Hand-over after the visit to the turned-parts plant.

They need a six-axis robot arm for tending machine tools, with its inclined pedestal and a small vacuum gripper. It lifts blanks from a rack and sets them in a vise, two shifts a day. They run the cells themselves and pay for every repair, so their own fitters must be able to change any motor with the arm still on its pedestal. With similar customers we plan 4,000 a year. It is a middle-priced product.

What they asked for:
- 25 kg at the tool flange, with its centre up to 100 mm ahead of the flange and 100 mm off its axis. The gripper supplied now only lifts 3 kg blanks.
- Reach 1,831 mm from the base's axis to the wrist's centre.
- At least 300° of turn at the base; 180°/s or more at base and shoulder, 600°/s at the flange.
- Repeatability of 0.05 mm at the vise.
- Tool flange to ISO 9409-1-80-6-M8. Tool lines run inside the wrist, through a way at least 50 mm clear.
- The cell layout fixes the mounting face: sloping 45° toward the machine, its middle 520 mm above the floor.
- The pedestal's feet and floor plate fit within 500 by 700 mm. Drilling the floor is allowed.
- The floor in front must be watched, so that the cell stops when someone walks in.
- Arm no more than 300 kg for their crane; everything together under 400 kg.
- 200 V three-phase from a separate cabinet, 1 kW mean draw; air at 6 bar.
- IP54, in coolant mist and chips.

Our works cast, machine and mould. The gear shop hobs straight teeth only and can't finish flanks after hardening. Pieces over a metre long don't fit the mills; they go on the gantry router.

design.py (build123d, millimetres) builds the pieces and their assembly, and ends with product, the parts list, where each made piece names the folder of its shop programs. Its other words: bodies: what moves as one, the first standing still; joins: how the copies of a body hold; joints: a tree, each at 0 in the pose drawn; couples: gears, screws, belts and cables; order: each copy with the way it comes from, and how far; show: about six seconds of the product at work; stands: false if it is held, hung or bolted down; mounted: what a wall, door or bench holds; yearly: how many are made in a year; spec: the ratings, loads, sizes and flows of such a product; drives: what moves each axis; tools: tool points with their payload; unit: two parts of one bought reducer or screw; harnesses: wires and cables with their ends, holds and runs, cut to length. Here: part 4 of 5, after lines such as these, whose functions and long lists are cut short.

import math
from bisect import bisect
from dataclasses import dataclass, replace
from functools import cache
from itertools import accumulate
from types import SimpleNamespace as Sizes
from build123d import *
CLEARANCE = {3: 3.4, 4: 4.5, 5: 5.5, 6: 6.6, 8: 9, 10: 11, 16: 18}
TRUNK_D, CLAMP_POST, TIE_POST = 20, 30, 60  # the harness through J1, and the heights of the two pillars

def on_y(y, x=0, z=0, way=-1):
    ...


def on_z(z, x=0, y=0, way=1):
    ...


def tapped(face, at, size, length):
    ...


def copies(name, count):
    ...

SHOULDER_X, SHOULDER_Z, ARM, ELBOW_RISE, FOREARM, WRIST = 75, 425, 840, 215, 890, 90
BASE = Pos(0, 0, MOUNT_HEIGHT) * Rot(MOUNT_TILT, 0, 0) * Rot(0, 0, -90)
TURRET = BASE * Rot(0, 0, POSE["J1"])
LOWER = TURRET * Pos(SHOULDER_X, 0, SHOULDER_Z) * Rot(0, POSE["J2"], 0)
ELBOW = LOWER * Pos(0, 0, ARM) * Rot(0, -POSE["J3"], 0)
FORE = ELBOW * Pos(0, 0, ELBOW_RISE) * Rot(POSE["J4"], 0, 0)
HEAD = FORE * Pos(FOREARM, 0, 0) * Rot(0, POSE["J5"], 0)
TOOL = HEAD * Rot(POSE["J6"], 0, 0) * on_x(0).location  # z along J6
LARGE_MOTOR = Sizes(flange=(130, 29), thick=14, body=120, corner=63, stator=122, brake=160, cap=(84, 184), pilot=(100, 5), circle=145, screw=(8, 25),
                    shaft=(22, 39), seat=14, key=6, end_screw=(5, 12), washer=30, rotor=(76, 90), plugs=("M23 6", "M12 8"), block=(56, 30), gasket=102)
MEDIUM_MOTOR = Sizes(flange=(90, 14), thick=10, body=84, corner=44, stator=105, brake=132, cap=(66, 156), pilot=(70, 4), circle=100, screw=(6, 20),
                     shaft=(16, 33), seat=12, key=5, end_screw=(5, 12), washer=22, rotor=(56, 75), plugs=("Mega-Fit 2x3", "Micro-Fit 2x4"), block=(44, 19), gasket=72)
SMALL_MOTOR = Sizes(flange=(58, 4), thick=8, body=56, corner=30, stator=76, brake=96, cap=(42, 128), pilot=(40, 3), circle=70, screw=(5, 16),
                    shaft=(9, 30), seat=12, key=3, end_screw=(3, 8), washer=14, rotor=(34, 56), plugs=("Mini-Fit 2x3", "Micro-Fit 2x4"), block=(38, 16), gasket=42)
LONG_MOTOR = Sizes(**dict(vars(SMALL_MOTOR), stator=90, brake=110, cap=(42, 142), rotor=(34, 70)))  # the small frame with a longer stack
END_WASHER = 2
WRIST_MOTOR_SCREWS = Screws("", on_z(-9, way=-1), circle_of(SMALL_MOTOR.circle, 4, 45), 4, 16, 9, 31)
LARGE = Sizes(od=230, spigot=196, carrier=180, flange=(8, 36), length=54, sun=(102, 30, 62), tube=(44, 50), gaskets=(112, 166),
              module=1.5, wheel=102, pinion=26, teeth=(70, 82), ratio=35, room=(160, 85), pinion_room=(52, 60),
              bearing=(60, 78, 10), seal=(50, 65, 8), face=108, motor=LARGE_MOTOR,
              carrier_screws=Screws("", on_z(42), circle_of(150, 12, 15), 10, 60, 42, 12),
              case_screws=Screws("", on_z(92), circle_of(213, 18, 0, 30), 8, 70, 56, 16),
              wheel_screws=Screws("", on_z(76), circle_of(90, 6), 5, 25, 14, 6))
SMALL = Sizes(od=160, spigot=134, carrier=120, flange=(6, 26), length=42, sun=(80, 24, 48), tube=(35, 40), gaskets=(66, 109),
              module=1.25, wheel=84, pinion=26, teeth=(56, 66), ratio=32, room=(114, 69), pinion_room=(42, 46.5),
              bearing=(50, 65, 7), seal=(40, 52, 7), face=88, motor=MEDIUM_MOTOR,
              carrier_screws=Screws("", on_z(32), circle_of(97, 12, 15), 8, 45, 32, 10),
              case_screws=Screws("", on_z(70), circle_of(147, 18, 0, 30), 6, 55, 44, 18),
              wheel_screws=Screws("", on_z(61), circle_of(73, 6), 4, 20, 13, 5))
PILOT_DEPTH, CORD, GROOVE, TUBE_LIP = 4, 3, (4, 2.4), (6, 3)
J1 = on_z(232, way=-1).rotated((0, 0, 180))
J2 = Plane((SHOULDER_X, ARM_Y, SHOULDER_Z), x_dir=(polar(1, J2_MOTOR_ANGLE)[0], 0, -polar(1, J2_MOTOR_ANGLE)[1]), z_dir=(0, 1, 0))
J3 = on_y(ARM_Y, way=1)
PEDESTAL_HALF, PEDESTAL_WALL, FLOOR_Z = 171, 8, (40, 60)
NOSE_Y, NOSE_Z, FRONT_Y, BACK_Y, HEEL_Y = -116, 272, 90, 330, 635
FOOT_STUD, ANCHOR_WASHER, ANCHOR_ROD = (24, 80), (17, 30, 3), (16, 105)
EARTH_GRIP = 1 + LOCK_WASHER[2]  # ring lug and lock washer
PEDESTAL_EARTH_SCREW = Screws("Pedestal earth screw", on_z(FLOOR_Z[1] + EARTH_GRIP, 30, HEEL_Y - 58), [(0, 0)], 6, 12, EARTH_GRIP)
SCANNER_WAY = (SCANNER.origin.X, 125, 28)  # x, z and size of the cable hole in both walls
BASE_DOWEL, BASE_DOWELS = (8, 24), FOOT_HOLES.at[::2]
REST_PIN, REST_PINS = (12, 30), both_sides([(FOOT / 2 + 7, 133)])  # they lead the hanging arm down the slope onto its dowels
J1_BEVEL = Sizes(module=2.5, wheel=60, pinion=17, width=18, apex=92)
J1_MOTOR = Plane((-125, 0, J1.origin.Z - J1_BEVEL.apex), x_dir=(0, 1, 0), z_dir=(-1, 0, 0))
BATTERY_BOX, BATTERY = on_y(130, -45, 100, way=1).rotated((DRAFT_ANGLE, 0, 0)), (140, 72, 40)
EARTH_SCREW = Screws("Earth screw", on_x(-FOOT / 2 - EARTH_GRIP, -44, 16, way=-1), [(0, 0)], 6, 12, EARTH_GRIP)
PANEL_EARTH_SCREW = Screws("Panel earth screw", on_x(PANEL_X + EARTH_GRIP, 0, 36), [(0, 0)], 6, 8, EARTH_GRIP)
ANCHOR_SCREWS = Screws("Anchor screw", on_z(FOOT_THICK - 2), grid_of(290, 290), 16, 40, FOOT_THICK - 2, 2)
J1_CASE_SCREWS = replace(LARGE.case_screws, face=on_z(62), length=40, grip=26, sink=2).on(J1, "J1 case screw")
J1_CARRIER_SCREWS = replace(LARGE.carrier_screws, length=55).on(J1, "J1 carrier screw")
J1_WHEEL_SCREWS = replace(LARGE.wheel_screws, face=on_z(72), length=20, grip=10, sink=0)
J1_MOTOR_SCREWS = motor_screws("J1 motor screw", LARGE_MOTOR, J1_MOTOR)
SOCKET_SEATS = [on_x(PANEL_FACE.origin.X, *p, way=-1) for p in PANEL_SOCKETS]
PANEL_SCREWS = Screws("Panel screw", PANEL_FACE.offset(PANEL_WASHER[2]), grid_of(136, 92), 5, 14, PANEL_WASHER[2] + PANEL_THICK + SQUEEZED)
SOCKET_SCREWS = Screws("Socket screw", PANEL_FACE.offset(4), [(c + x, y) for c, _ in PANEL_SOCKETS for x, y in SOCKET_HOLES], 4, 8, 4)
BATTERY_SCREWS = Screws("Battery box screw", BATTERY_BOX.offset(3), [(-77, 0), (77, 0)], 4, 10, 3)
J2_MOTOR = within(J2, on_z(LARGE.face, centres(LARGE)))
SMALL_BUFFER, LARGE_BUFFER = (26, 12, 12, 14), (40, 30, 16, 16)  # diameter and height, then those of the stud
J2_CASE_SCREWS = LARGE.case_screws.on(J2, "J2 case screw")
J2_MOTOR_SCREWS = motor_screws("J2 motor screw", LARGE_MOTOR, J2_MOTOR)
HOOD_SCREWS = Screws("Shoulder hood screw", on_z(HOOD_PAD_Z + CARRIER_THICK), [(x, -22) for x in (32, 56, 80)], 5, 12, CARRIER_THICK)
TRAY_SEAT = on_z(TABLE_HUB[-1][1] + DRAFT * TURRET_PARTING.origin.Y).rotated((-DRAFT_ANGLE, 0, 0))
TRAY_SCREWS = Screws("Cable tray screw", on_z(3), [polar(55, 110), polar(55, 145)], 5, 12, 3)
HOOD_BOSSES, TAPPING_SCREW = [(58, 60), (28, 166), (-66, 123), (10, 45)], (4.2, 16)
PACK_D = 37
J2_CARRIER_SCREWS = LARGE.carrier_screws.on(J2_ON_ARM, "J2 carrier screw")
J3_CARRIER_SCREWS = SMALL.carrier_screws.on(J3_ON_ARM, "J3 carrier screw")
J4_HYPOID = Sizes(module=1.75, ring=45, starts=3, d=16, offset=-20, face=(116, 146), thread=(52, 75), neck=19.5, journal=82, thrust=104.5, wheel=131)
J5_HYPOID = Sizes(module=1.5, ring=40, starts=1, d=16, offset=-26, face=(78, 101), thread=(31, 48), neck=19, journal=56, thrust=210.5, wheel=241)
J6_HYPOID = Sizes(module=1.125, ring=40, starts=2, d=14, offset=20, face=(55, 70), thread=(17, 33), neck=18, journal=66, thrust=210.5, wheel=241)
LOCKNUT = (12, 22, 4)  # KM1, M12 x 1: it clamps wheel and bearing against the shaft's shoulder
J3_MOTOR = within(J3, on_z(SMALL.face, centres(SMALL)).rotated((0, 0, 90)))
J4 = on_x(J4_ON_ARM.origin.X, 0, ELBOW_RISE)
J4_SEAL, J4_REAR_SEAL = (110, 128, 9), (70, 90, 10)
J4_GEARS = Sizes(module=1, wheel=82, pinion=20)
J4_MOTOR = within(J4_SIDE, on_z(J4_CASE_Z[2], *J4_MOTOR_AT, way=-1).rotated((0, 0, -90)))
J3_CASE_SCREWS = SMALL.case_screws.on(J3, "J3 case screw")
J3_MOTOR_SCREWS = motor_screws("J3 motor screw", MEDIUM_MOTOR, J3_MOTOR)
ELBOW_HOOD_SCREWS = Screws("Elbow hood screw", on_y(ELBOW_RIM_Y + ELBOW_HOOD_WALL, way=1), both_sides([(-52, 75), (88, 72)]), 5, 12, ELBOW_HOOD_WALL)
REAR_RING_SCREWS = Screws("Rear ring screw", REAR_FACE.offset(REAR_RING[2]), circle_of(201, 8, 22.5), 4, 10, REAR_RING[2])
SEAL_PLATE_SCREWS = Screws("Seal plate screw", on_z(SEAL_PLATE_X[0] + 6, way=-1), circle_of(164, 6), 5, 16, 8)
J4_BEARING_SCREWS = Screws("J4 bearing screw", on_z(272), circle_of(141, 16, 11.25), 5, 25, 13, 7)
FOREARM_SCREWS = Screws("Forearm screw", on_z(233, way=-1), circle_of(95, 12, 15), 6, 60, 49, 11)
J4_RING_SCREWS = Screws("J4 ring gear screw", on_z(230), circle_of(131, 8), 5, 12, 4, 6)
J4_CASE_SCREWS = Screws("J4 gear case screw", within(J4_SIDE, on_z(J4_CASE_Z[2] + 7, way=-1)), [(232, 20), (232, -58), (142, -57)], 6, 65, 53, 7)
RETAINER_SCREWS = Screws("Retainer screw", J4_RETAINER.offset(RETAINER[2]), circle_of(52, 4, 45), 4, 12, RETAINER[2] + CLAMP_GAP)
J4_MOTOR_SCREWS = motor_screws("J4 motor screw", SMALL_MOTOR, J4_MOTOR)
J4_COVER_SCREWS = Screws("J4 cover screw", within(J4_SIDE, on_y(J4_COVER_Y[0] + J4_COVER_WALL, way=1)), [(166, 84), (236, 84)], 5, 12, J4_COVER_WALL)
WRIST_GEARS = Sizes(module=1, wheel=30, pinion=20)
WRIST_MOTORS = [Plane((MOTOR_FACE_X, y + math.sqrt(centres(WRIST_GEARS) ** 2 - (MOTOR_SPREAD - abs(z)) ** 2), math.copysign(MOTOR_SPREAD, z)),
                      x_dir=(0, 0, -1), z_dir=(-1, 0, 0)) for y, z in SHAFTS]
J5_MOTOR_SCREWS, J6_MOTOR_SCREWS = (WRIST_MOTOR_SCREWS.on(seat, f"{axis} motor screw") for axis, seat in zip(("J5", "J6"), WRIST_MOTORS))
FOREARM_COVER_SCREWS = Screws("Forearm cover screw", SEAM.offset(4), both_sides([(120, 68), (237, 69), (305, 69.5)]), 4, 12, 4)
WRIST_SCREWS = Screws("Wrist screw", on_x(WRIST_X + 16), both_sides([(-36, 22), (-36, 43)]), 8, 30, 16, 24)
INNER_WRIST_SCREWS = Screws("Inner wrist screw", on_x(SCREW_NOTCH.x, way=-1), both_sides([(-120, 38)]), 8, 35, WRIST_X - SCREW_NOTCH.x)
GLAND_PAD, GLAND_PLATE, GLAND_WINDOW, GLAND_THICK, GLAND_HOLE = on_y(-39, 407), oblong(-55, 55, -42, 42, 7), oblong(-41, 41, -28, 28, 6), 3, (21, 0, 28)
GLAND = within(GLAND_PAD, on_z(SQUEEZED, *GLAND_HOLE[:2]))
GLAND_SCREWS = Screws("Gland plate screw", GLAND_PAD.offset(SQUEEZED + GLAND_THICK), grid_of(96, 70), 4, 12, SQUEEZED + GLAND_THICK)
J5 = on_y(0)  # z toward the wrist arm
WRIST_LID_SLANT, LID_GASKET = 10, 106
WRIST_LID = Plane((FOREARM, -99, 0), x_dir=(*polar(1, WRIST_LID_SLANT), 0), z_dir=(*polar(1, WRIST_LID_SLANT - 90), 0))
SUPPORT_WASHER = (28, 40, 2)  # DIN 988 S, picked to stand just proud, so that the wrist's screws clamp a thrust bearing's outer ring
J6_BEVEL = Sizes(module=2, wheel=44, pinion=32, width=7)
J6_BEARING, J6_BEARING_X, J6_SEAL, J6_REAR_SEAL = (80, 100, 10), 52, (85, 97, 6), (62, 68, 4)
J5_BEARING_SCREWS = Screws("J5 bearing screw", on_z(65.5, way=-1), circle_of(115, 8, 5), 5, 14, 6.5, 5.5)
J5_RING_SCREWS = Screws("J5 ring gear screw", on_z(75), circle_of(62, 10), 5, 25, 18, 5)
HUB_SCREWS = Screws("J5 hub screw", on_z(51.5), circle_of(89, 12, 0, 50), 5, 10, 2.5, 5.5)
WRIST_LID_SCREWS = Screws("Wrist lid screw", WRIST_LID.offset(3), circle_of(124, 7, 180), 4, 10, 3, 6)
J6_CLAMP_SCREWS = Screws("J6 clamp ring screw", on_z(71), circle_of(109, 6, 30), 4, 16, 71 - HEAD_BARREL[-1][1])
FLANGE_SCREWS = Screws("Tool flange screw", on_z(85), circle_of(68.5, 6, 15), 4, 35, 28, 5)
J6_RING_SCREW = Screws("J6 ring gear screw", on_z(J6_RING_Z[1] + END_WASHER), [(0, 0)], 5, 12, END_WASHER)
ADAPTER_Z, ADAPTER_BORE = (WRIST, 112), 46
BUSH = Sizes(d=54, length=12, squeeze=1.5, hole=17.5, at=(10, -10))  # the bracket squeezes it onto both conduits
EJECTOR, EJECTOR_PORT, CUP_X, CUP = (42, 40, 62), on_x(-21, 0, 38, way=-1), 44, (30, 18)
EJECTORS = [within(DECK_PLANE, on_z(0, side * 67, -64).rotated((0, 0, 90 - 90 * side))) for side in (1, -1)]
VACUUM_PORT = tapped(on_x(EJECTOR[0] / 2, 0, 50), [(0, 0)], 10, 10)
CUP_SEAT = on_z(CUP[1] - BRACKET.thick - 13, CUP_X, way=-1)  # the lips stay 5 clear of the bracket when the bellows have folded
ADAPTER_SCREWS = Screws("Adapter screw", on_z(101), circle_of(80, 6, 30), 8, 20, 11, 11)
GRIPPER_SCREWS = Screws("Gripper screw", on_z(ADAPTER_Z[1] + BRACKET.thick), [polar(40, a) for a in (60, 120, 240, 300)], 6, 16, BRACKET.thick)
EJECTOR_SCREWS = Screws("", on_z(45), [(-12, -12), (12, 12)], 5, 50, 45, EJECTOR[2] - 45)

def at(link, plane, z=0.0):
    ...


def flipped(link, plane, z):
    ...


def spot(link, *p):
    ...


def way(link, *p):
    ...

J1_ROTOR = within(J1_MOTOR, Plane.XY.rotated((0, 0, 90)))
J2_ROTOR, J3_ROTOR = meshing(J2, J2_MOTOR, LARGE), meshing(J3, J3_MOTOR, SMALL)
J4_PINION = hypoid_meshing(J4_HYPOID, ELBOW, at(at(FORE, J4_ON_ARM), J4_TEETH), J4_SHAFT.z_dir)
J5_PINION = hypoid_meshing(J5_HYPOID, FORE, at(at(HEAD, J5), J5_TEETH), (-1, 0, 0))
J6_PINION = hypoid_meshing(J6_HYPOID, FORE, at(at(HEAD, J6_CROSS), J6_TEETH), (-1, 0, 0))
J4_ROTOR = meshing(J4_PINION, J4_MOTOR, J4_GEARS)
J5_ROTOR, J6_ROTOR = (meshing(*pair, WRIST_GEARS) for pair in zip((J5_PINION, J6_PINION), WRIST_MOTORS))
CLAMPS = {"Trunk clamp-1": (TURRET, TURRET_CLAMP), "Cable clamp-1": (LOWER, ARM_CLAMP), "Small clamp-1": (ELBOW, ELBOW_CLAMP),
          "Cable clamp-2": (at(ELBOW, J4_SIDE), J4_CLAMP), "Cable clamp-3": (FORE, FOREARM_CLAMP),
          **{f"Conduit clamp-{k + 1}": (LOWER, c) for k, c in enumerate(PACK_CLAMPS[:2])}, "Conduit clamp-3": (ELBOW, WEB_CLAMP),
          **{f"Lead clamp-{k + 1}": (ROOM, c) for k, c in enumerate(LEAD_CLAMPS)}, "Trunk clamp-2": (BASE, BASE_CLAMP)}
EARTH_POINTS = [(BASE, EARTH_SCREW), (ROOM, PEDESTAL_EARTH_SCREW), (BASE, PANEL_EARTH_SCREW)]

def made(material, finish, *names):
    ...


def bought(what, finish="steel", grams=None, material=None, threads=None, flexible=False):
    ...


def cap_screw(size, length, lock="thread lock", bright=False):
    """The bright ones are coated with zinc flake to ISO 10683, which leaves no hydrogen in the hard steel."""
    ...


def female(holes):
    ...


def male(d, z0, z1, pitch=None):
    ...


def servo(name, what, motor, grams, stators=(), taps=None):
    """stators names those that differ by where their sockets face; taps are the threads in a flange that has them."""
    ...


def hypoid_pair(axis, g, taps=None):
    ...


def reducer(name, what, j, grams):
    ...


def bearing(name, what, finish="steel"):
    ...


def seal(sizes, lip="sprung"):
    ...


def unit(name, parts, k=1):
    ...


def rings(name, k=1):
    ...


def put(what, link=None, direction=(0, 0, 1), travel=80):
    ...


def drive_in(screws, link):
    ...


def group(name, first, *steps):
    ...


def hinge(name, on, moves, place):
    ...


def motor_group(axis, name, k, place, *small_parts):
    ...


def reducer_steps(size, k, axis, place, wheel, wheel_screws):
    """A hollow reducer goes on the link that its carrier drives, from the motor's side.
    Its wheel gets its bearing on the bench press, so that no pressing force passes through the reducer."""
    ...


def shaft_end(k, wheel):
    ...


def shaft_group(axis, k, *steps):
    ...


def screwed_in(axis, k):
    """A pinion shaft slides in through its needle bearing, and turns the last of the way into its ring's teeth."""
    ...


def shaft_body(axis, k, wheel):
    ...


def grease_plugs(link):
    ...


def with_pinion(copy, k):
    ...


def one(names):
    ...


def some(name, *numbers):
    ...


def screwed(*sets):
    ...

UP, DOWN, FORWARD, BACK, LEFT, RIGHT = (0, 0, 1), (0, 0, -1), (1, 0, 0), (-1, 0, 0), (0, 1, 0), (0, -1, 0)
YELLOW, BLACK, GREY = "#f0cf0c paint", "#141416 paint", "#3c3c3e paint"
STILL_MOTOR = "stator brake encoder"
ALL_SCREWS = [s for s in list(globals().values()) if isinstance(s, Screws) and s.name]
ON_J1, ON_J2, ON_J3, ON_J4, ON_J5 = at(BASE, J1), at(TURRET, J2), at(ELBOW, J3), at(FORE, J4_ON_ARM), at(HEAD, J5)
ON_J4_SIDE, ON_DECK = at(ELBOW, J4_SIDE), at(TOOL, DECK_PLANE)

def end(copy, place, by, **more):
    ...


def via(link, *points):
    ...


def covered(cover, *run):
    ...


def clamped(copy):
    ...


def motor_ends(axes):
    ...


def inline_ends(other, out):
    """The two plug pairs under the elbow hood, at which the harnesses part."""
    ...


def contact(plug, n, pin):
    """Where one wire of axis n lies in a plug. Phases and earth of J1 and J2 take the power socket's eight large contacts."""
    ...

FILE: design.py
def motor_wires(n, *plugs):
    *_, size, amps = SERVOS[n]
    return [[f"J{n} {net}", *(f"{plug}.{contact(plug, n, pin)}" for plug in plugs), f"{size if net in PHASES else 'AWG16' if n == 3 else 'AWG22'} torsion flex {colour}",
             0 if net == "PE" else amps if net in PHASES else 0.9 if n < 4 else 0.4] for pin, (net, colour) in enumerate({**PHASES, **BRAKE}.items(), 1)]


def encoder_cables(n, *plugs):
    """J1 and J2 have one round cable each, on which their M12 plugs seal. The other encoders' lines twist through J2, J3 and J4 as thin, separate pairs."""
    return [{"kind": f"{kind}, torsion rated {TWIST_RATING / d:.0f} degrees a metre each way", "d": d, "from": plugs[0], "to": plugs[1],
             "cores": [[f"J{n} {net}", *(contact(plug, n, pin) for plug in plugs), colour, 0.2 if pin < 3 else 0.01] for pin, (net, colour) in enumerate(ENCODER.items(), 1) if pin in pins]}
            for kind, d, pins in ([ROUND_CABLE] if n < 3 else THIN_PAIRS)]


# axis: stator, its kind and place, size of the power wires, amps at the rated torque
SERVOS = {1: ("J1 motor stator-1", "J1", at(BASE, J1_MOTOR), "4 mm2 PTFE", 17), 2: ("J2 motor stator-1", "J2", at(TURRET, J2_MOTOR), "4 mm2 PTFE", 17),
          3: ("J3 motor stator-1", "J3", at(ELBOW, J3_MOTOR), "AWG14", 9), 4: ("J4 motor stator-1", "J4", at(ELBOW, J4_MOTOR), "AWG20", 3),
          5: ("Wrist motor stator-1", "Wrist", at(FORE, WRIST_MOTORS[0]), "AWG20", 3.7), 6: ("Wrist motor stator-2", "Wrist", at(FORE, WRIST_MOTORS[1]), "AWG20", 3.7)}
TWIST_RATING = 1800  # a torsion cable bears this, over its diameter, in degrees a metre each way; the fine-stranded motor and brake wires bear more
ARM_AXES, WRIST_AXES, CELL_Y = (1, 2, 3), (4, 5, 6), HEEL_Y + 60
PHASES, BRAKE = {"U": "red", "V": "white", "W": "black", "PE": "green-yellow"}, {"BK+": "blue", "BK-": "brown"}
M23_PINS = (1, 2, 6, 3, 4, 5)  # of the phases, earth and brake in an M23 plug, 5 + PE: its contact 3 leads, and is bonded to the shell
ENCODER = {"5V": "red 0.34 mm2", "0V": "black 0.34 mm2", "RD+": "white", "RD-": "green", "6V": "orange", "0VB": "grey", "SHIELD": "screen", "SHIELD2": "screen"}
BACKUP = {5: "6V", 6: "0VB"}
# kind, diameter and the encoder's pins
ROUND_CABLE = ("3x2x0.14 screened twisted pair robot cable with its supply pair in 0.34", 5, range(1, 8))
THIN_PAIRS = [(f"{size} twisted pair robot cable, thin-wall ETFE", 2.8, pins) for size, pins in (("2x0.34 screened", (1, 2, 8)), ("2x0.14 screened", (3, 4, 7)), ("2x0.14", (5, 6)))]

# The controller stands in a cabinet of its own, with the six servo amplifiers, the brake outputs and the stop circuit that cuts them.
# Rail                            source                 socket           feeds
# 200 V three-phase, 3 to 17 A    servo amplifiers 1-6   Panel socket     U, V, W and PE of each motor; 2.5 times that for a second
# protective earth                cabinet's earth bar    Panel socket     from its leading contact to the base and to the panel
# 24 V, 0.9 A a brake at most     brake outputs 1-6      Panel socket     BK+ and BK- of each brake
# 5 V, 0.2 A an encoder           encoder inputs 1-6     Signal socket    three twisted pairs for each encoder, and each screen on a pin of its own
# 6 V                             battery box            Signal socket    the encoders' turn counters
# 24 V, 0.3 A                     cell's safety relay    scanner cable    safety scanner and its two outputs
# air, 6 bar                      cell's valve terminal  dress pack       one hose for each ejector
HARNESSES = [{
    "name": "Arm", "after": "Trunk clamp-2",
    "ends": {
        "power": end("Connector panel-1", flipped(BASE, SOCKET_SEATS[0], -10), "heavy-duty 42", drawn="Panel socket-1", amps=40, fitted_in_place=True),  # 41 and 42: its earth terminals
        "signal": end("Connector panel-1", flipped(BASE, SOCKET_SEATS[1], -10), "heavy-duty 72", drawn="Signal socket-1", amps=10, fitted_in_place=True),
        **motor_ends(ARM_AXES), **inline_ends("Wrist", LEFT),
        "battery": end("Battery box-1", flipped(BASE, BATTERY_BOX, 0), "Micro-Fit 2x6"),
        **{name: {"on": screw.copies[0], "by": "ring M6", "at": spot(at(BASE, screw.face), 0, 0, -EARTH_GRIP), "out": way(BASE, *UP), "row": way(at(BASE, screw.face), *UP)}
           for name, screw in (("earth", EARTH_SCREW), ("panel", PANEL_EARTH_SCREW))},
    },
    "holds": {
        "base": {"tie": "Tie post-1", "at": spot(BASE, -200, 0, 37), "along": way(BASE, *FORWARD)},
        "elbow": {"tie": "Tie post-2", "at": spot(ELBOW, -16, 32, -20), "along": way(ELBOW, *LEFT)},
        "foot": clamped("Trunk clamp-2"), "turret": clamped("Trunk clamp-1"), "arm": clamped("Cable clamp-1"),
    },
    "runs": [
        ["power", 186, "base"], ["signal", 186, "base"], ["power", 138, "m1"], ["signal", 162, "e1"], ["power", 209, "earth"], ["power", 90, "panel"],
        covered("sleeve", "battery", 250, *via(BASE, (-52, 100, 85), (-80, 65, 50), (-140, 20, 40)), "base"),
        ["base", 145, *via(BASE, (-148, 0, 37)), "foot"],
        # From the foot to the hood carrier the wires and cables rise along J1, loose and greased, and nothing holds them on the way.
        ["foot", 598, *via(BASE, (-16, 0, 30), (0, 0, 64), (0, 0, 170)), *via(TURRET, (0, 2, 240), (-12, 22, 330), (-22, 38, 480), (-10, 43, 519)), "turret"],
        covered("sleeve", "turret", 212, *via(TURRET, (58, 62, 512), (36, 88, 468), (6, 94, 410)), "m2"), ["turret", 256, *via(TURRET, (62, 68, 516), (44, 112, 470), (10, 123, 400)), "e2"],
        # The runs through J2, J3 and J4 are likewise clamped with their joints at mid-travel
        covered("braid", "turret", 1215, *via(TURRET, (72, 56, 532), (100, 104, 526), (106, 156, 494), (92, 152, 448), (77, 110, 428), (75, 40, 425)),
                *via(LOWER, (0, -110, 0), (-12, -172, 60), (-60, -175, 260), (-60, -173, 500)), "arm"),
        covered("sleeve", "arm", 410, *via(LOWER, (-24, -166, 755), (-2, -152, 824), (0, -100, 840)), *via(ELBOW, (-3, -24, -4)), "elbow"),
        ["elbow", 80, "m3"], ["elbow", 76, "e3"],
        ["elbow", 110, *via(ELBOW, (-28, 112, -10)), "wrist power"], ["elbow", 135, *via(ELBOW, (-14, 96, -24), (-36, 122, -14)), "wrist signal"],
    ],
    "wires": [
        ["PE", "power.41", "earth.1", "4 mm2 flex green-yellow"], ["PE", "power.42", "panel.1", "4 mm2 flex green-yellow"],
        *(wire for n in SERVOS for wire in motor_wires(n, "power", f"m{n}" if n in ARM_AXES else "wrist power")),
        *([f"J{n} {net}", f"battery.{2 * n + pin - 6}", f"signal.{contact('signal', n, pin)}", f"AWG26 {ENCODER[net]}", 0.01] for n in SERVOS for pin, net in BACKUP.items()),
    ],
    "cables": [cable for n in reversed(SERVOS) for cable in encoder_cables(n, "signal", f"e{n}" if n in ARM_AXES else "wrist signal")],
}, {
    "name": "Wrist", "after": "Trunk clamp-2",
    "ends": {
        **inline_ends("Arm", RIGHT), **motor_ends(WRIST_AXES),
        # The dress pack goes on from the lower arm to the cell's valve terminal; here it ends open
        "air": {"by": "open", "body": "lower arm", "at": spot(LOWER, -3, -263, 84), "out": way(LOWER, -0.33, 0.45, 0.83)},
        **{f"cup{k}": end(f"Ejector-{k}", at(at(TOOL, e), EJECTOR_PORT, 3), "fitting") for k, e in enumerate(EJECTORS, 1)},
    },
    "holds": {
        "plugs": {"tie": "Tie post-3", "at": spot(ELBOW, -56, 36, -2), "along": way(ELBOW, *LEFT)},
        **{name: clamped(copy) for name, copy in zip(("hood", "loop", "forearm", "pack1", "pack2", "pack3"), list(CLAMPS)[2:])},
        "gland": {"by": "Gland grommet-1", "after": "Gland grommet-1", "at": spot(at(FORE, GLAND), 0, 0, GLAND_THICK / 2), "along": way(FORE, *RIGHT)},
        **{f"flange{k}": {"by": "Conduit bush-1", "at": spot(TOOL, x, 0, ADAPTER_Z[1] - BUSH.length / 2), "along": way(TOOL, *UP)} for k, x in enumerate(BUSH.at, 1)},
    },
    "runs": [
        ["wrist power", 38, "plugs"], ["wrist signal", 37, "plugs"], ["plugs", 104, *via(ELBOW, (-36, 2, -6)), "hood"],
        covered("sleeve", "hood", 185, *via(ELBOW, (28, 40, 70), (52, 85, 72), (85, 112, 66)), "m4"),
        covered("sleeve", "hood", 178, *via(ELBOW, (26, 38, 68), (46, 76, 74), (82, 94, 66)), "e4"),
        covered("sleeve", "hood", 165, *via(ELBOW, (32, 38, 72), (72, 52, 88)), "loop"),
        covered("sleeve", "loop", 840, *via(ELBOW, (84, 150, 90), (4, 174, 100), (-49, 166, 120), (-84, 141, 145), (-91, 104, 170), (-69, 65, 190), (-19, 34, 205),
                                         (43, 20, 213), (130, 4, 215)), *via(FORE, (280, 0, 0)), "forearm"),
        ["forearm", 74, "gland"], *(["gland", length, *via(FORE, (470, -100, z)), plug] for plug, length, z in (("m5", 146, 18), ("e5", 144, 8), ("m6", 146, -10), ("e6", 154, -20))),
        covered("conduit 29", "air", 99, "pack1", 229, "pack2", 795, *via(LOWER, (-82, -238, 586)),
                *via(ELBOW, (-70, -218, -135), (-70, -212, -50), (-50, -206, 18), (-6, -195, 62), (50, -168, 90), (120, -115, 94)), "pack3"),
        covered("sleeve", "pack3", 388, *via(ELBOW, (255, -75, 70), (250, -15, 48), (190, 22, 34), (130, 44, 48)), "loop"),
        *(covered("conduit 13", "forearm", 675, *via(FORE, (620, 12, z), (800, 6, z), (868, 4, z + 14)), f"flange{k}") for k, z in ((1, 10), (2, -10))),
        ["flange1", 76, "cup1"], ["flange2", 76, "cup2"],
    ],
    "wires": [wire for n in WRIST_AXES for wire in motor_wires(n, "wrist power", f"m{n}")],
    "cables": [*(cable for n in WRIST_AXES for cable in encoder_cables(n, "wrist signal", f"e{n}")),
               *({"kind": "black PU hose 6x4", "d": 6, "from": "air", "to": f"cup{k}"} for k in (1, 2))],
}, {
    "name": "Scanner", "after": "Lead clamp-2",
    "ends": {"scanner": end("Safety scanner-1", on_y(FRONT_Y, *SCANNER_WAY[:2], way=1).location, "M12 5"),
             "cell": {"by": "open", "at": [SCANNER_WAY[0], CELL_Y, FLOOR_Z[1] + 5], "out": RIGHT}},
    "holds": {"clamp": clamped("Lead clamp-1")},
    "runs": [["scanner", 510, [SCANNER_WAY[0], BACK_Y + 4, SCANNER_WAY[1] - 4], "clamp", 75, "cell"]],
    "cables": [{"kind": "4x0.34 cable", "from": "cell", "to": "scanner",
                "cores": [["24V", "1", "1", "brown", 0.3], ["OSSD1", "2", "2", "white", 0.1], ["0V", "3", "3", "blue", 0.3], ["OSSD2", "4", "4", "black", 0.1]]}],
}, {
    "name": "Pedestal earth", "after": "Lead clamp-2",
    "ends": {"plate": {"on": "Pedestal earth screw-1", "by": "ring M6", "at": spot(PEDESTAL_EARTH_SCREW.face.location, 0, 0, -EARTH_GRIP), "out": LEFT, "row": UP},
             "cell": {"by": "open", "at": [PEDESTAL_EARTH_SCREW.face.origin.X, CELL_Y, FLOOR_Z[1] + 5], "out": RIGHT}},
    "holds": {"clamp": clamped("Lead clamp-2")},
    "runs": [["plate", 34, "clamp", 75, "cell"]],
    "wires": [["PE", "cell.1", "plate.1", "6 mm2 green-yellow"]],
}]

product = {
    "name": "Six-axis machine tending robot arm, 25 kg, on an inclined pedestal",
    "yearly": 4000,
    "pieces": {
        **made("mild steel S235", GREY, "Floor plate", "Cheek", "Front wall", "Back wall", "Nose plate", "Gusset", "Top plate"),
        **made("mild steel S235", BLACK, "Connector panel", "Cable tray", "Gland plate"),
        **made("mild steel S235", YELLOW, "Hood carrier"),
        **made("mild steel S235", "blackened steel", "Bearing retainer"),
        **made("mild steel S235", "#6d7076 paint", "Rear ring"),
        **made("cast iron", BLACK, "Base"),
        **made("ductile iron", YELLOW, "Turret", "Lower arm"),
        **made("aluminium A356", YELLOW, "Elbow housing", "Forearm", "J4 gear case"),
        **made("aluminium A356", BLACK, "Motor box", "Wrist arm", "Wrist housing"),
        **made("ABS", YELLOW, "Shoulder hood", "Elbow hood", "Forearm cover"),
        **made("ABS", "#1c1c1e plastic", "J4 cover"),
        **made("case-hardening steel 16MnCr5", "steel", "J2 centre wheel", "J3 centre wheel", "J2 pinion", "J3 pinion", "Wrist pinion", "J4 wheel", "Wrist wheel"),
        **made("steel C45", "blackened steel", "J1 guard tube", "J2 guard tube", "J3 guard tube", "J4 spindle", "J5 hub", "Tool flange"),
        **made("aluminium 6061-T6", BLACK, "Seal plate", "J4 motor plate", "J6 clamp ring", "Wrist lid", "Gripper adapter"),
        **made("aluminium 5052-H32", "aluminium", "Gripper bracket"),
        **made("rubber NBR", "black rubber", "Motor box gasket", "Panel gasket", "Gland gasket"),
        **made("foam", "black rubber", "Cover gasket"),  # closed-cell NBR
        **servo("Large motor", "AC servo motor 200 V 3 kW 12 N m, with 24 V brake 18 N m, shaft seal, thermal protector and absolute encoder", LARGE_MOTOR, (6500, 3300, 1900, 300), ("J1 motor", "J2 motor")),
        **servo("J3 motor", "AC servo motor 200 V 1.4 kW 6 N m, with 24 V brake 8 N m, shaft seal, thermal protector and absolute encoder", MEDIUM_MOTOR, (2700, 1500, 800, 200)),
        **servo("J4 motor", "AC servo motor 200 V 0.55 kW 1.8 N m, with 24 V brake 2 N m, shaft seal, thermal protector and absolute encoder", SMALL_MOTOR, (950, 450, 300, 100)),
        **servo("Wrist motor", "AC servo motor 200 V 0.7 kW 2.2 N m, with 24 V brake 2 N m, shaft seal, thermal protector and absolute encoder", LONG_MOTOR, (1130, 550, 300, 100),
                taps=WRIST_MOTOR_SCREWS.tapped),
        **reducer("Large reducer", "hollow cycloidal reducer 35:1, 230 mm, 1400 N m, with angular main bearings and lip seal", LARGE, (4200, 8600, 900)),
        **reducer("J3 reducer", "hollow cycloidal reducer 32:1, 160 mm, 550 N m, with angular main bearings and lip seal", SMALL, (1700, 2700, 500)),
        **bearing("Large wheel bearing", "thin section bearing 60 x 78 x 10, radial, clearance C3, 11.4 kN"),
        **bearing("J3 wheel bearing", "thin section bearing 50 x 65 x 7, radial, clearance C3, 6.1 kN"),
        **bearing("J4 bearing", "bolted crossed roller bearing 80 x 157 x 24, sealed, static 51 kN", "#4a4a48 paint"),
        **bearing("J5 bearing", "bolted crossed roller bearing 50 x 128 x 15, with lip seal, static 30 kN", "blackened steel"),
        **bearing("J6 bearing", "crossed roller bearing 80 x 100 x 10, static 17 kN"),
        "Needle bearing": bought("drawn cup needle bearing HK2016, 20 x 26 x 16", grams=19),
        **bearing("Shaft bearing", "double row angular contact ball bearing 3203, 17 x 40 x 17.5, preloaded, static 9.3 kN"),
        **bearing("Cross shaft bearing", "tapered roller bearing 32904, 20 x 37 x 12, static 17.5 kN"),
        "Shaft locknut": bought("locknut KM1, M12 x 1, with thread lock", threads=[{**male(LOCKNUT[0], 0, LOCKNUT[2], 1)[0], "male": False}]),
        "Support washer": bought("support washer {} x {} x {}, hardened steel, DIN 988".format(*SUPPORT_WASHER)),
        "J1 bevel wheel": bought("bevel gear, module 2.5, 60 teeth, case hardened and lapped", material="case-hardening steel 16MnCr5"),
        "J1 bevel pinion": bought("bevel pinion, module 2.5, 17 teeth, case hardened and lapped", material="case-hardening steel 16MnCr5"),
        "J6 bevel wheel": bought("hollow bevel gear, module 2, 44 teeth, case hardened and lapped", material="case-hardening steel 16MnCr5", threads=female(FLANGE_SCREWS.tapped)),
        "J6 bevel pinion": bought("bevel pinion shaft, module 2, 32 teeth, case hardened and lapped", material="case-hardening steel 16MnCr5", threads=female(J6_RING_SCREW.tapped)),
        **hypoid_pair("J4", J4_HYPOID, J4_RING_SCREWS.tapped), **hypoid_pair("J5", J5_HYPOID), **hypoid_pair("J6", J6_HYPOID),
        "Large tube seal": seal(LARGE.seal), "J3 tube seal": seal(SMALL.seal), "J4 front seal": seal(J4_SEAL), "J4 rear seal": seal(J4_REAR_SEAL),
        "J6 front seal": seal(J6_SEAL), "J6 rear seal": seal(J6_REAR_SEAL, "plain"),
        **{f"{size} {seat} O-ring": {"bought": f"ORING {bore}x{CORD}"} for size, j in (("Large", LARGE), ("J3", SMALL))
           for seat, bore in zip(("case", "carrier", "rim", "motor"), (j.spigot - 5, *j.gaskets, j.motor.gasket))},
        "Small motor O-ring": {"bought": f"ORING {SMALL_MOTOR.gasket}x{CORD}"}, "Wrist lid O-ring": {"bought": f"ORING {LID_GASKET}x{CORD}"},
        **{name: bought(f"shaft end washer {CLEARANCE[m.end_screw[0]]} x {m.washer} x {END_WASHER}, steel")
           for name, m in (("Large end washer", LARGE_MOTOR), ("End washer", MEDIUM_MOTOR), ("Small end washer", SMALL_MOTOR))},
        "Wrist dowel": {"bought": "ISO2338 6x16"}, "J4 dowel": {"bought": "ISO2338 6x16"},
        "Flange dowel": {"bought": "ISO2338 8x16"}, "Base dowel": {"bought": "ISO2338 {}x{}".format(*BASE_DOWEL)}, "Rest pin": {"bought": "ISO2338 {}x{}".format(*REST_PIN)},
        "Foot nut": bought("thin hexagon nut M24 x 1.5, ISO 8675", "zinc steel", threads=female(tapped(on_z(12), [(0, 0)], FOOT_STUD[0], 12))),

        # Each rod goes on for 125 below the floor, bonded in with resin; that part is left out
        "Anchor rod": bought("ROD M{}x{}".format(*ANCHOR_ROD), "zinc steel"), "Anchor washer": bought("ISO7089 M16", "zinc steel"), "Anchor nut": bought("ISO4032 M16 with thread lock", "zinc steel"),
        # The thread lock also seals the threads that open into a gear room; it would crack ABS, and would insulate an earth screw
        **{s.name: cap_screw(s.size, s.length) for s in ALL_SCREWS},
        **{s.name: cap_screw(s.size, s.length, bright=True) for s in (ANCHOR_SCREWS, GRIPPER_SCREWS, J6_CLAMP_SCREWS)},
        **{s.name: cap_screw(s.size, s.length, "nylon patch") for s in (ELBOW_HOOD_SCREWS, J4_COVER_SCREWS, FOREARM_COVER_SCREWS, BATTERY_SCREWS)},
        **{s.name: bought(f"ISO4762 M{s.size}x{s.length}", "zinc steel") for s in (PANEL_SCREWS, SOCKET_SCREWS, *(screw for _, screw in EARTH_POINTS))},
        **{name: cap_screw(s.size, s.length) for name, s in (("J1 wheel screw", J1_WHEEL_SCREWS), ("J2 wheel screw", LARGE.wheel_screws),
                                                             ("J3 wheel screw", SMALL.wheel_screws), ("Ejector screw", EJECTOR_SCREWS))},
        "Pinion screw": cap_screw(*LARGE_MOTOR.end_screw), "Wrist pinion screw": cap_screw(*SMALL_MOTOR.end_screw),
        "Hood boss screw": bought("TAPPING {}x{}".format(*TAPPING_SCREW), "zinc steel"),
        **{name: bought(f"cushioned cable clamp {d} mm, steel band 15 wide, for M6", "zinc steel", d)
           for name, d in (("Trunk clamp", TRUNK_D), ("Cable clamp", 16), ("Small clamp", 13), ("Conduit clamp", PACK_D), ("Lead clamp", 5))},
        **{name: bought(f"steel hexagon pillar M6 x {h}, stud and tapped end", "zinc steel", threads=male(6, 0, -10) + female(tapped(on_z(h), [(0, 0)], 6, 12)))
           for name, h in (("Clamp post", CLAMP_POST), ("Tie post", TIE_POST))},
        "Clamp screw": cap_screw(6, 12), "Grease plug": bought("ISO4026 M8x8 with thread sealant", "blackened steel"),
        "Earth lock washer": bought("serrated lock washer 6.4 x 11 x 0.7, spring steel", "zinc steel"),
        "Panel lock washer": bought("serrated lock washer 5.3 x 10 x 0.6, spring steel", "zinc steel"),
        **{name: bought("stop buffer {} x {}, a rubber tyre on a steel core with a stud M{} x {} 10.9".format(*sizes), "black rubber", grams, threads=male(sizes[2], 0, -sizes[3]))
           for name, sizes, grams in (("J2 buffer", LARGE_BUFFER, 230), ("Small buffer", SMALL_BUFFER, 45))},
        "Grommet": bought("push-in rubber grommet for a 28 mm hole, 28 x 20, 8 mm panel", "black rubber", material="rubber"),
        "Gland grommet": bought("sealing grommet for a 28 mm hole, 3 mm panel, potted onto its leads", "black rubber", material="rubber NBR"),
        "Arm window cap": bought("push-in blanking cap for a 50 mm hole", "black rubber", material="rubber NBR"),
        "Arm eye cap": bought("push-in blanking cap for a 46 mm hole", "#e6c229 plastic", material="rubber NBR"),
        "Conduit bush": bought("two-hole sealing insert 54 x 13.5, for conduits of 18 mm", "black rubber", material="rubber NBR"),
        "Levelling foot": bought("hollow levelling foot M24 x 1.5, steel base 56, for an M16 anchor through its middle, 4000 kg", "zinc steel", 330, threads=male(FOOT_STUD[0], 27, FOOT_STUD[1])),
        "Safety scanner": bought("safety laser scanner 24 V 7 W", "black plastic", 950),
        "Scanner cap": bought("safety laser scanner 24 V 7 W", "#e6c229 plastic", 100),
        "Panel socket": bought("heavy-duty panel socket 16 B with gasket, 500 V, 8 crimp contacts of 40 A and 32 of 16 A, leading earth contact with two terminals", "aluminium", 240),
        "Signal socket": bought("heavy-duty panel socket 16 B with gasket, 250 V, 72 crimp contacts of 10 A", "aluminium", 240),
        "Battery box": bought("encoder battery box with 4 alkaline D cells, 6 V, a resettable fuse 0.5 A and a gasket", "black plastic", 680),
        "Ejector": bought("vacuum ejector, 6 bar, 85 kPa, 6 mm push-in port", "#a8a070 paint", 210, threads=female(VACUUM_PORT)),
        "Cup holder": bought("angled cup holder, M10 stud, M8 socket", "aluminium", 35,
                             threads=[*female(tapped(CUP_SEAT, [(0, 0)], 8, 9)), {**female(replace(VACUUM_PORT, thread=8))[0], "male": True}]),
        "Suction cup": bought("bellows cup 30 mm on an M8 stud, 45 N", "#e2602c plastic", 9, threads=male(8, 0, -7)),
    },
    "bodies": {
        "base": ["Base-1"],
        "turret": [*one("Turret, Shoulder hood, Hood carrier, Large reducer carrier, Large carrier O-ring, Large rim O-ring, J1 guard tube, Small buffer"),
                   "Large reducer case-2", "Large case O-ring-2", "Large wheel bearing outer-2", "Large tube seal-2", "Large motor O-ring-2",
                   *unit("Large motor", "brake encoder", 2), *grease_plugs(TURRET), *copies("Hood boss screw", 4),
                   *one("J2 motor stator, Cable tray, Trunk clamp, Clamp screw, Clamp post"), *TRAY_SCREWS.copies,
                   *screwed(J1_CARRIER_SCREWS, HOOD_SCREWS, J2_CASE_SCREWS, J2_MOTOR_SCREWS)],
        "lower arm": [*one("Lower arm, J2 guard tube, J2 buffer, J3 reducer carrier, J3 carrier O-ring, J3 rim O-ring, J3 guard tube"),
                      *one("Arm window cap, Arm eye cap"), "Large reducer carrier-2", "Large carrier O-ring-2",
                      "Large rim O-ring-2", "Cable clamp-1", *copies("Conduit clamp", 2), *some("Clamp screw", 2, 6, 7), *screwed(J2_CARRIER_SCREWS, J3_CARRIER_SCREWS)],
        "elbow": [*one("Elbow housing, Elbow hood, J3 reducer case, J3 case O-ring, J3 wheel bearing outer, J3 tube seal, Rear ring, Seal plate, J4 rear seal"),
                  *one("J4 front seal, J4 bearing outer, J4 gear case, J4 motor plate, J4 cover, Needle bearing, Shaft bearing outer, Bearing retainer"), "Small buffer-2",
                  *unit("J3 motor", STILL_MOTOR), *unit("J4 motor", STILL_MOTOR), "Small clamp-1", "Cable clamp-2", "Conduit clamp-3", *some("Tie post", 2, 3),
                  *copies("J4 dowel", 2), *some("Clamp screw", 3, 4, 8), *some("Clamp post", 2, 3), *grease_plugs(ELBOW), *one("J3 motor O-ring, Small motor O-ring"),
                  *screwed(J3_CASE_SCREWS, J3_MOTOR_SCREWS, RETAINER_SCREWS, ELBOW_HOOD_SCREWS, REAR_RING_SCREWS, SEAL_PLATE_SCREWS, J4_BEARING_SCREWS),
                  *screwed(J4_CASE_SCREWS, J4_MOTOR_SCREWS, J4_COVER_SCREWS)],
        "forearm": [*one("Forearm, Forearm cover, J4 bearing inner, J4 spindle, J4 ring gear, Wrist arm, Wrist lid, J5 bearing outer"), *copies("Wrist dowel", 2),
                    *one("Cover gasket, Gland plate, Gland gasket, Gland grommet"), *GLAND_SCREWS.copies,
                    *unit("Wrist motor", STILL_MOTOR), *unit("Wrist motor", STILL_MOTOR, 2), *(f"{name}-{k}" for name in ("Needle bearing", "Shaft bearing outer", "Small motor O-ring") for k in (2, 3)),
                    "Cable clamp-3", "Clamp screw-5", "Clamp post-4", "Wrist lid O-ring-1", *grease_plugs(FORE), *copies("Support washer", 2), *INNER_WRIST_SCREWS.copies,
                    *screwed(FOREARM_SCREWS, J4_RING_SCREWS, FOREARM_COVER_SCREWS, J5_MOTOR_SCREWS, J6_MOTOR_SCREWS, WRIST_SCREWS, WRIST_LID_SCREWS, J5_BEARING_SCREWS)],
        "wrist": [*one("Wrist housing, J5 hub, J5 bearing inner, J5 ring gear, J6 bearing outer, J6 rear seal, J6 front seal, J6 clamp ring"),
                  *copies("Cross shaft bearing outer", 2), *grease_plugs(HEAD), *screwed(J5_RING_SCREWS, HUB_SCREWS, J6_CLAMP_SCREWS)],
        "flange": [*one("Tool flange, J6 bevel wheel, J6 bearing inner, Flange dowel, Gripper adapter, Conduit bush, Gripper bracket"), *copies("Ejector screw", 4),
                   *copies("Ejector", 2), *copies("Cup holder", 2), *copies("Suction cup", 2), *screwed(FLANGE_SCREWS, ADAPTER_SCREWS, GRIPPER_SCREWS)],
        "J1 sun": [*one("Large reducer sun, J1 bevel wheel, Large wheel bearing inner"), *copies("J1 wheel screw", 6)],
        "J2 sun": ["Large reducer sun-2", "J2 centre wheel-1", "Large wheel bearing inner-2", *copies("J2 wheel screw", 6)],
        "J3 sun": [*one("J3 reducer sun, J3 centre wheel, J3 wheel bearing inner"), *copies("J3 wheel screw", 6)],
        "J1 rotor": one("Large motor rotor, J1 bevel pinion, Pinion screw"),
        "J2 rotor": ["Large motor rotor-2", "J2 pinion-1", "Large end washer-1", "Pinion screw-2"],
        "J3 rotor": [*one("J3 motor rotor, J3 pinion, End washer"), "Pinion screw-3"],
        "J4 shaft": shaft_body("J4", 1, "J4 wheel-1"), "J5 shaft": shaft_body("J5", 2, "Wrist wheel-1"), "J6 shaft": shaft_body("J6", 3, "Wrist wheel-2"),
        "J4 rotor": with_pinion("J4 motor rotor-1", 1), "J5 rotor": with_pinion("Wrist motor rotor-1", 2), "J6 rotor": with_pinion("Wrist motor rotor-2", 3),
        "J6 cross shaft": [*one("J6 bevel pinion, J6 ring gear, J6 ring gear screw"), "End washer-2", *copies("Cross shaft bearing inner", 2)],
    },
    "joins": [
        # MAG fillet welds of the pedestal
        *([copy, "Floor plate-1", "weld"] for copy in (*copies("Cheek", 2), *copies("Gusset", 3), "Front wall-1", "Back wall-1")),
        *([copy, cheek, "weld"] for copy in one("Front wall, Back wall, Nose plate, Top plate") for cheek in copies("Cheek", 2)),
        *([copy, "Front wall-1", "weld"] for copy in copies("Gusset", 3)),
        # Each screwed face that closes a gear room without an O-ring gets a bead of flange sealant, for which there is no join
        *([a, b, "press"] for a, b in (
            ("J1 guard tube-1", "Large reducer carrier-1"), ("J2 guard tube-1", "Large reducer carrier-2"), ("J3 guard tube-1", "J3 reducer carrier-1"),
            ("Large tube seal-1", "Base-1"), ("Large tube seal-2", "Turret-1"), ("J3 tube seal-1", "Elbow housing-1"), ("J4 front seal-1", "Elbow housing-1"),
            ("J4 rear seal-1", "Seal plate-1"), ("J6 rear seal-1", "Wrist housing-1"), ("J6 front seal-1", "J6 clamp ring-1"),
            ("Large wheel bearing inner-1", "J1 bevel wheel-1"), ("Large wheel bearing inner-2", "J2 centre wheel-1"), ("J3 wheel bearing inner-1", "J3 centre wheel-1"),
            *((f"Shaft bearing inner-{k}", f"J{k + 3} hypoid pinion-1") for k in (1, 2, 3)),
            *((f"Needle bearing-{k}", "Wrist arm-1" if k > 1 else "J4 gear case-1") for k in (1, 2, 3)),
            *((copy, "Top plate-1") for copy in (*copies("Base dowel", 2), *copies("Rest pin", 2))), *((copy, "Lower arm-1") for copy in one("Arm window cap, Arm eye cap")),
            ("Conduit bush-1", "Gripper adapter-1"), *((copy, "J5 hub-1") for copy in copies("Cross shaft bearing outer", 2)),
            *((copy, "Forearm-1") for copy in copies("Wrist dowel", 2)), *((copy, "J4 gear case-1") for copy in copies("J4 dowel", 2)), ("Flange dowel-1", "Tool flange-1"))),
    ],
    "joints": [
        # The ranges are the controller's, with tool lines through the wrist; the buffers of J1 to J3 meet their stops just beyond them.
        # The controller counts J3 from the foot's plane, 458 degrees in all, and limits it together with J2; here it counts from the lower arm
        # Its stop lug ends the backward fold at 130 degrees
        # With this gripper its interference zone ends J5 at 120 degrees wherever J6 turns a cup toward the wrist arm.
        hinge("J1", "base", "turret", flipped(BASE, J1, 25)), hinge("J2", "turret", "lower arm", at(TURRET, J2, 25)), hinge("J3", "lower arm", "elbow", flipped(ELBOW, J3, 20)),
        hinge("J4", "elbow", "forearm", at(ELBOW, J4, 270)), hinge("J5", "forearm", "wrist", flipped(HEAD, J5, 66)), hinge("J6", "wrist", "flange", TOOL * Pos(0, 0, 57)),
        *(hinge(name, on, name, place) for name, on, place in (
            ("J1 sun", "base", at(BASE, J1, 80)), ("J1 rotor", "base", at(BASE, J1_ROTOR)), ("J2 sun", "turret", at(TURRET, J2, 80)), ("J2 rotor", "turret", at(TURRET, J2_ROTOR)),
            ("J3 sun", "elbow", at(ELBOW, J3, 60)), ("J3 rotor", "elbow", at(ELBOW, J3_ROTOR)), ("J4 shaft", "elbow", at(ELBOW, J4_PINION, J4_HYPOID.thrust)), ("J4 rotor", "elbow", at(ELBOW, J4_ROTOR)),
            ("J5 shaft", "forearm", at(FORE, J5_PINION, J5_HYPOID.thrust)), ("J5 rotor", "forearm", at(FORE, J5_ROTOR)), ("J6 shaft", "forearm", at(FORE, J6_PINION, J6_HYPOID.thrust)),
            ("J6 rotor", "forearm", at(FORE, J6_ROTOR)), ("J6 cross shaft", "wrist", at(HEAD, J5, 62)))),
    ],
    "couples": [
        {"follows": "J1 sun", "drive": "J1", "ratio": LARGE.ratio, "between": ["Large reducer sun-1", "Large reducer carrier-1"], "unit": True},
        {"follows": "J1 rotor", "drive": "J1 sun", "ratio": J1_BEVEL.wheel / J1_BEVEL.pinion, "between": ["J1 bevel pinion-1", "J1 bevel wheel-1"]},
        {"follows": "J2 sun", "drive": "J2", "ratio": -LARGE.ratio, "between": ["Large reducer sun-2", "Large reducer carrier-2"], "unit": True},
        {"follows": "J2 rotor", "drive": "J2 sun", "ratio": -LARGE.wheel / LARGE.pinion, "between": ["J2 pinion-1", "J2 centre wheel-1"]},
        {"follows": "J3 sun", "drive": "J3", "ratio": -SMALL.ratio, "between": ["J3 reducer sun-1", "J3 reducer carrier-1"], "unit": True},
        {"follows": "J3 rotor", "drive": "J3 sun", "ratio": -SMALL.wheel / SMALL.pinion, "between": ["J3 pinion-1", "J3 centre wheel-1"]},
        {"follows": "J4 shaft", "drive": "J4", "ratio": -J4_HYPOID.ring / J4_HYPOID.starts, "between": ["J4 hypoid pinion-1", "J4 ring gear-1"]},
        {"follows": "J4 rotor", "drive": "J4 shaft", "ratio": -J4_GEARS.wheel / J4_GEARS.pinion, "between": ["Wrist pinion-1", "J4 wheel-1"]},
        {"follows": "J5 shaft", "drive": "J5", "ratio": -J5_HYPOID.ring / J5_HYPOID.starts, "between": ["J5 hypoid pinion-1", "J5 ring gear-1"]},
        {"follows": "J5 rotor", "drive": "J5 shaft", "ratio": -WRIST_GEARS.wheel / WRIST_GEARS.pinion, "between": ["Wrist pinion-2", "Wrist wheel-1"]},
        {"follows": "J6 cross shaft", "drive": "J6", "ratio": -J6_BEVEL.wheel / J6_BEVEL.pinion, "between": ["J6 bevel pinion-1", "J6 bevel wheel-1"]},
        # The cross shaft rides on the wrist and its pinion lies in the forearm, so the controller turns the J6 motor with J5 too
        {"follows": "J6 shaft", "drive": "J6 cross shaft", "ratio": J6_HYPOID.ring / J6_HYPOID.starts, "between": ["J6 hypoid pinion-1", "J6 ring gear-1"]},
        {"follows": "J6 rotor", "drive": "J6 shaft", "ratio": -WRIST_GEARS.wheel / WRIST_GEARS.pinion, "between": ["Wrist pinion-3", "Wrist wheel-2"]},
    ],
    "drives": [
        {"joint": "J1", "by": ["J1 motor stator-1", "Large motor rotor-1"], "rated": 1200, "peak": 2400, "speed": 210, "brake": True},
        {"joint": "J2", "by": ["J2 motor stator-1", "Large motor rotor-2"], "rated": 1395, "peak": 3000, "speed": 191, "brake": True},
        {"joint": "J3", "by": unit("J3 motor", "stator rotor"), "rated": 520, "peak": 1200, "speed": 265, "brake": True},
        {"joint": "J4", "by": unit("J4 motor", "stator rotor"), "rated": 88, "peak": 200, "speed": 420, "brake": True},
        {"joint": "J5", "by": unit("Wrist motor", "stator rotor"), "rated": 70, "peak": 160, "speed": 420, "brake": True},
        {"joint": "J6", "by": unit("Wrist motor", "stator rotor", 2), "rated": 45, "peak": 100, "speed": 720, "brake": True, "with": "J5"},
    ],
    "harnesses": HARNESSES,
    # The arm's rating at its flange; the two cups drawn hold 90 N, which is three times a blank of 3 kg
    "tools": [{"on": "Tool flange-1", "at": spot(TOOL, 0, 0, WRIST), "payload_kg": 25}],
    # Shims set the bevel and hypoid gears and the J6 cross shaft's preload, the gear rooms are greased before their plugs go in,
    # J1 to J4 are turned to mid-travel for laying the harness, and the encoders' zeros are recorded last; the order has no such steps
    "order": [
        # J1, on a stand that leaves the base open below
        group("turret", "Turret-1", *reducer_steps("Large", 1, "J1", ON_J1, "J1 bevel wheel-1", "J1 wheel screw"), put("Small buffer-1", ON_J1),
              put("Large tube seal-2", ON_J2, DOWN), put("Cable tray-1", TURRET, UP, 30), drive_in(TRAY_SCREWS, at(TURRET, TRAY_SEAT))),
        motor_group("J1", "Large motor", 1, at(BASE, J1_ROTOR), "Large motor O-ring-1", "J1 bevel pinion-1", "Pinion screw-1"),
        put("Base-1"), put("Large tube seal-1", BASE, UP, 120), put("@turret", BASE, UP, 160), drive_in(J1_CASE_SCREWS, BASE),
        put("@J1 motor", BASE, BACK, 130), drive_in(J1_MOTOR_SCREWS, BASE),
        # J2 and J3
        group("lower arm", "Lower arm-1", *reducer_steps("Large", 2, "J2", ON_J2, "J2 centre wheel-1", "J2 wheel screw"),
              *reducer_steps("J3", 1, "J3", ON_J3, "J3 centre wheel-1", "J3 wheel screw"), put("J2 buffer-1", ON_J2)),
        put("@lower arm", ON_J2, DOWN, 130), drive_in(J2_CASE_SCREWS, TURRET),
        motor_group("J2", "Large motor", 2, ON_J2, "Large motor O-ring-2", "J2 pinion-1", "Large end washer-1", "Pinion screw-2"), put("@J2 motor", ON_J2, UP, 60), drive_in(J2_MOTOR_SCREWS, TURRET),
        group("elbow", "Elbow housing-1", put("J3 tube seal-1", ON_J3, DOWN), put("Small buffer-2", ON_J3, DOWN),
              put("J4 front seal-1", ON_J4), put(rings("J4 bearing"), ON_J4), drive_in(J4_BEARING_SCREWS, ON_J4)),
        put("@elbow", ON_J3, UP, 110), drive_in(J3_CASE_SCREWS, ELBOW),
        motor_group("J3", "J3 motor", 1, ON_J3, "J3 motor O-ring-1", "J3 pinion-1", "End washer-1", "Pinion screw-3"), put("@J3 motor", ON_J3, UP, 90), drive_in(J3_MOTOR_SCREWS, ELBOW),
        # J4
        group("spindle", "J4 spindle-1", put("J4 ring gear-1", ON_J4, DOWN, 100), drive_in(J4_RING_SCREWS, ON_J4)), put("@spindle", ON_J4, DOWN, 220),
        shaft_group("J4", 1), group("J4 case", "J4 gear case-1", put("Needle bearing-1", ON_J4_SIDE, DOWN), put(copies("J4 dowel", 2), ON_J4_SIDE, DOWN)),
        motor_group("J4", "J4 motor", 1, at(ELBOW, J4_ROTOR), *with_pinion("Small motor O-ring-1", 1)),
        put("@J4 case", ON_J4_SIDE, DOWN, 40), screwed_in("J4", 1), put("Bearing retainer-1", ON_J4_SIDE, DOWN, 40), put(RETAINER_SCREWS, ON_J4_SIDE, DOWN, 40),
        *shaft_end(1, "J4 wheel-1"), put("J4 motor plate-1", ON_J4_SIDE, DOWN, 30),
        drive_in(J4_CASE_SCREWS, ELBOW), put("@J4 motor", ON_J4_SIDE, DOWN, 40), drive_in(J4_MOTOR_SCREWS, ELBOW),
        # wrist, built on the bench
        group("hub", "J5 hub-1", put(rings("Cross shaft bearing"), ON_J5, DOWN), put(rings("Cross shaft bearing", 2), ON_J5), put("J6 bevel pinion-1", ON_J5, DOWN)),
        group("clamp ring", "J6 clamp ring-1", put("J6 front seal-1", TOOL)),
        group("head", "Wrist housing-1", put("J6 rear seal-1", TOOL), put("J6 bevel wheel-1", TOOL), put(rings("J6 bearing"), TOOL), put("@clamp ring", TOOL),
              drive_in(J6_CLAMP_SCREWS, TOOL), put("Tool flange-1", TOOL), drive_in(FLANGE_SCREWS, TOOL), put("@hub", ON_J5), drive_in(HUB_SCREWS, ON_J5)),
        *(shaft_group(f"J{k + 4}", k + 1, put(f"Support washer-{k}", FORE, BACK), *shaft_end(k + 1, f"Wrist wheel-{k}")) for k in (1, 2)),
        group("lid", "Wrist lid-1", put("Wrist lid O-ring-1", at(FORE, WRIST_LID), DOWN)),
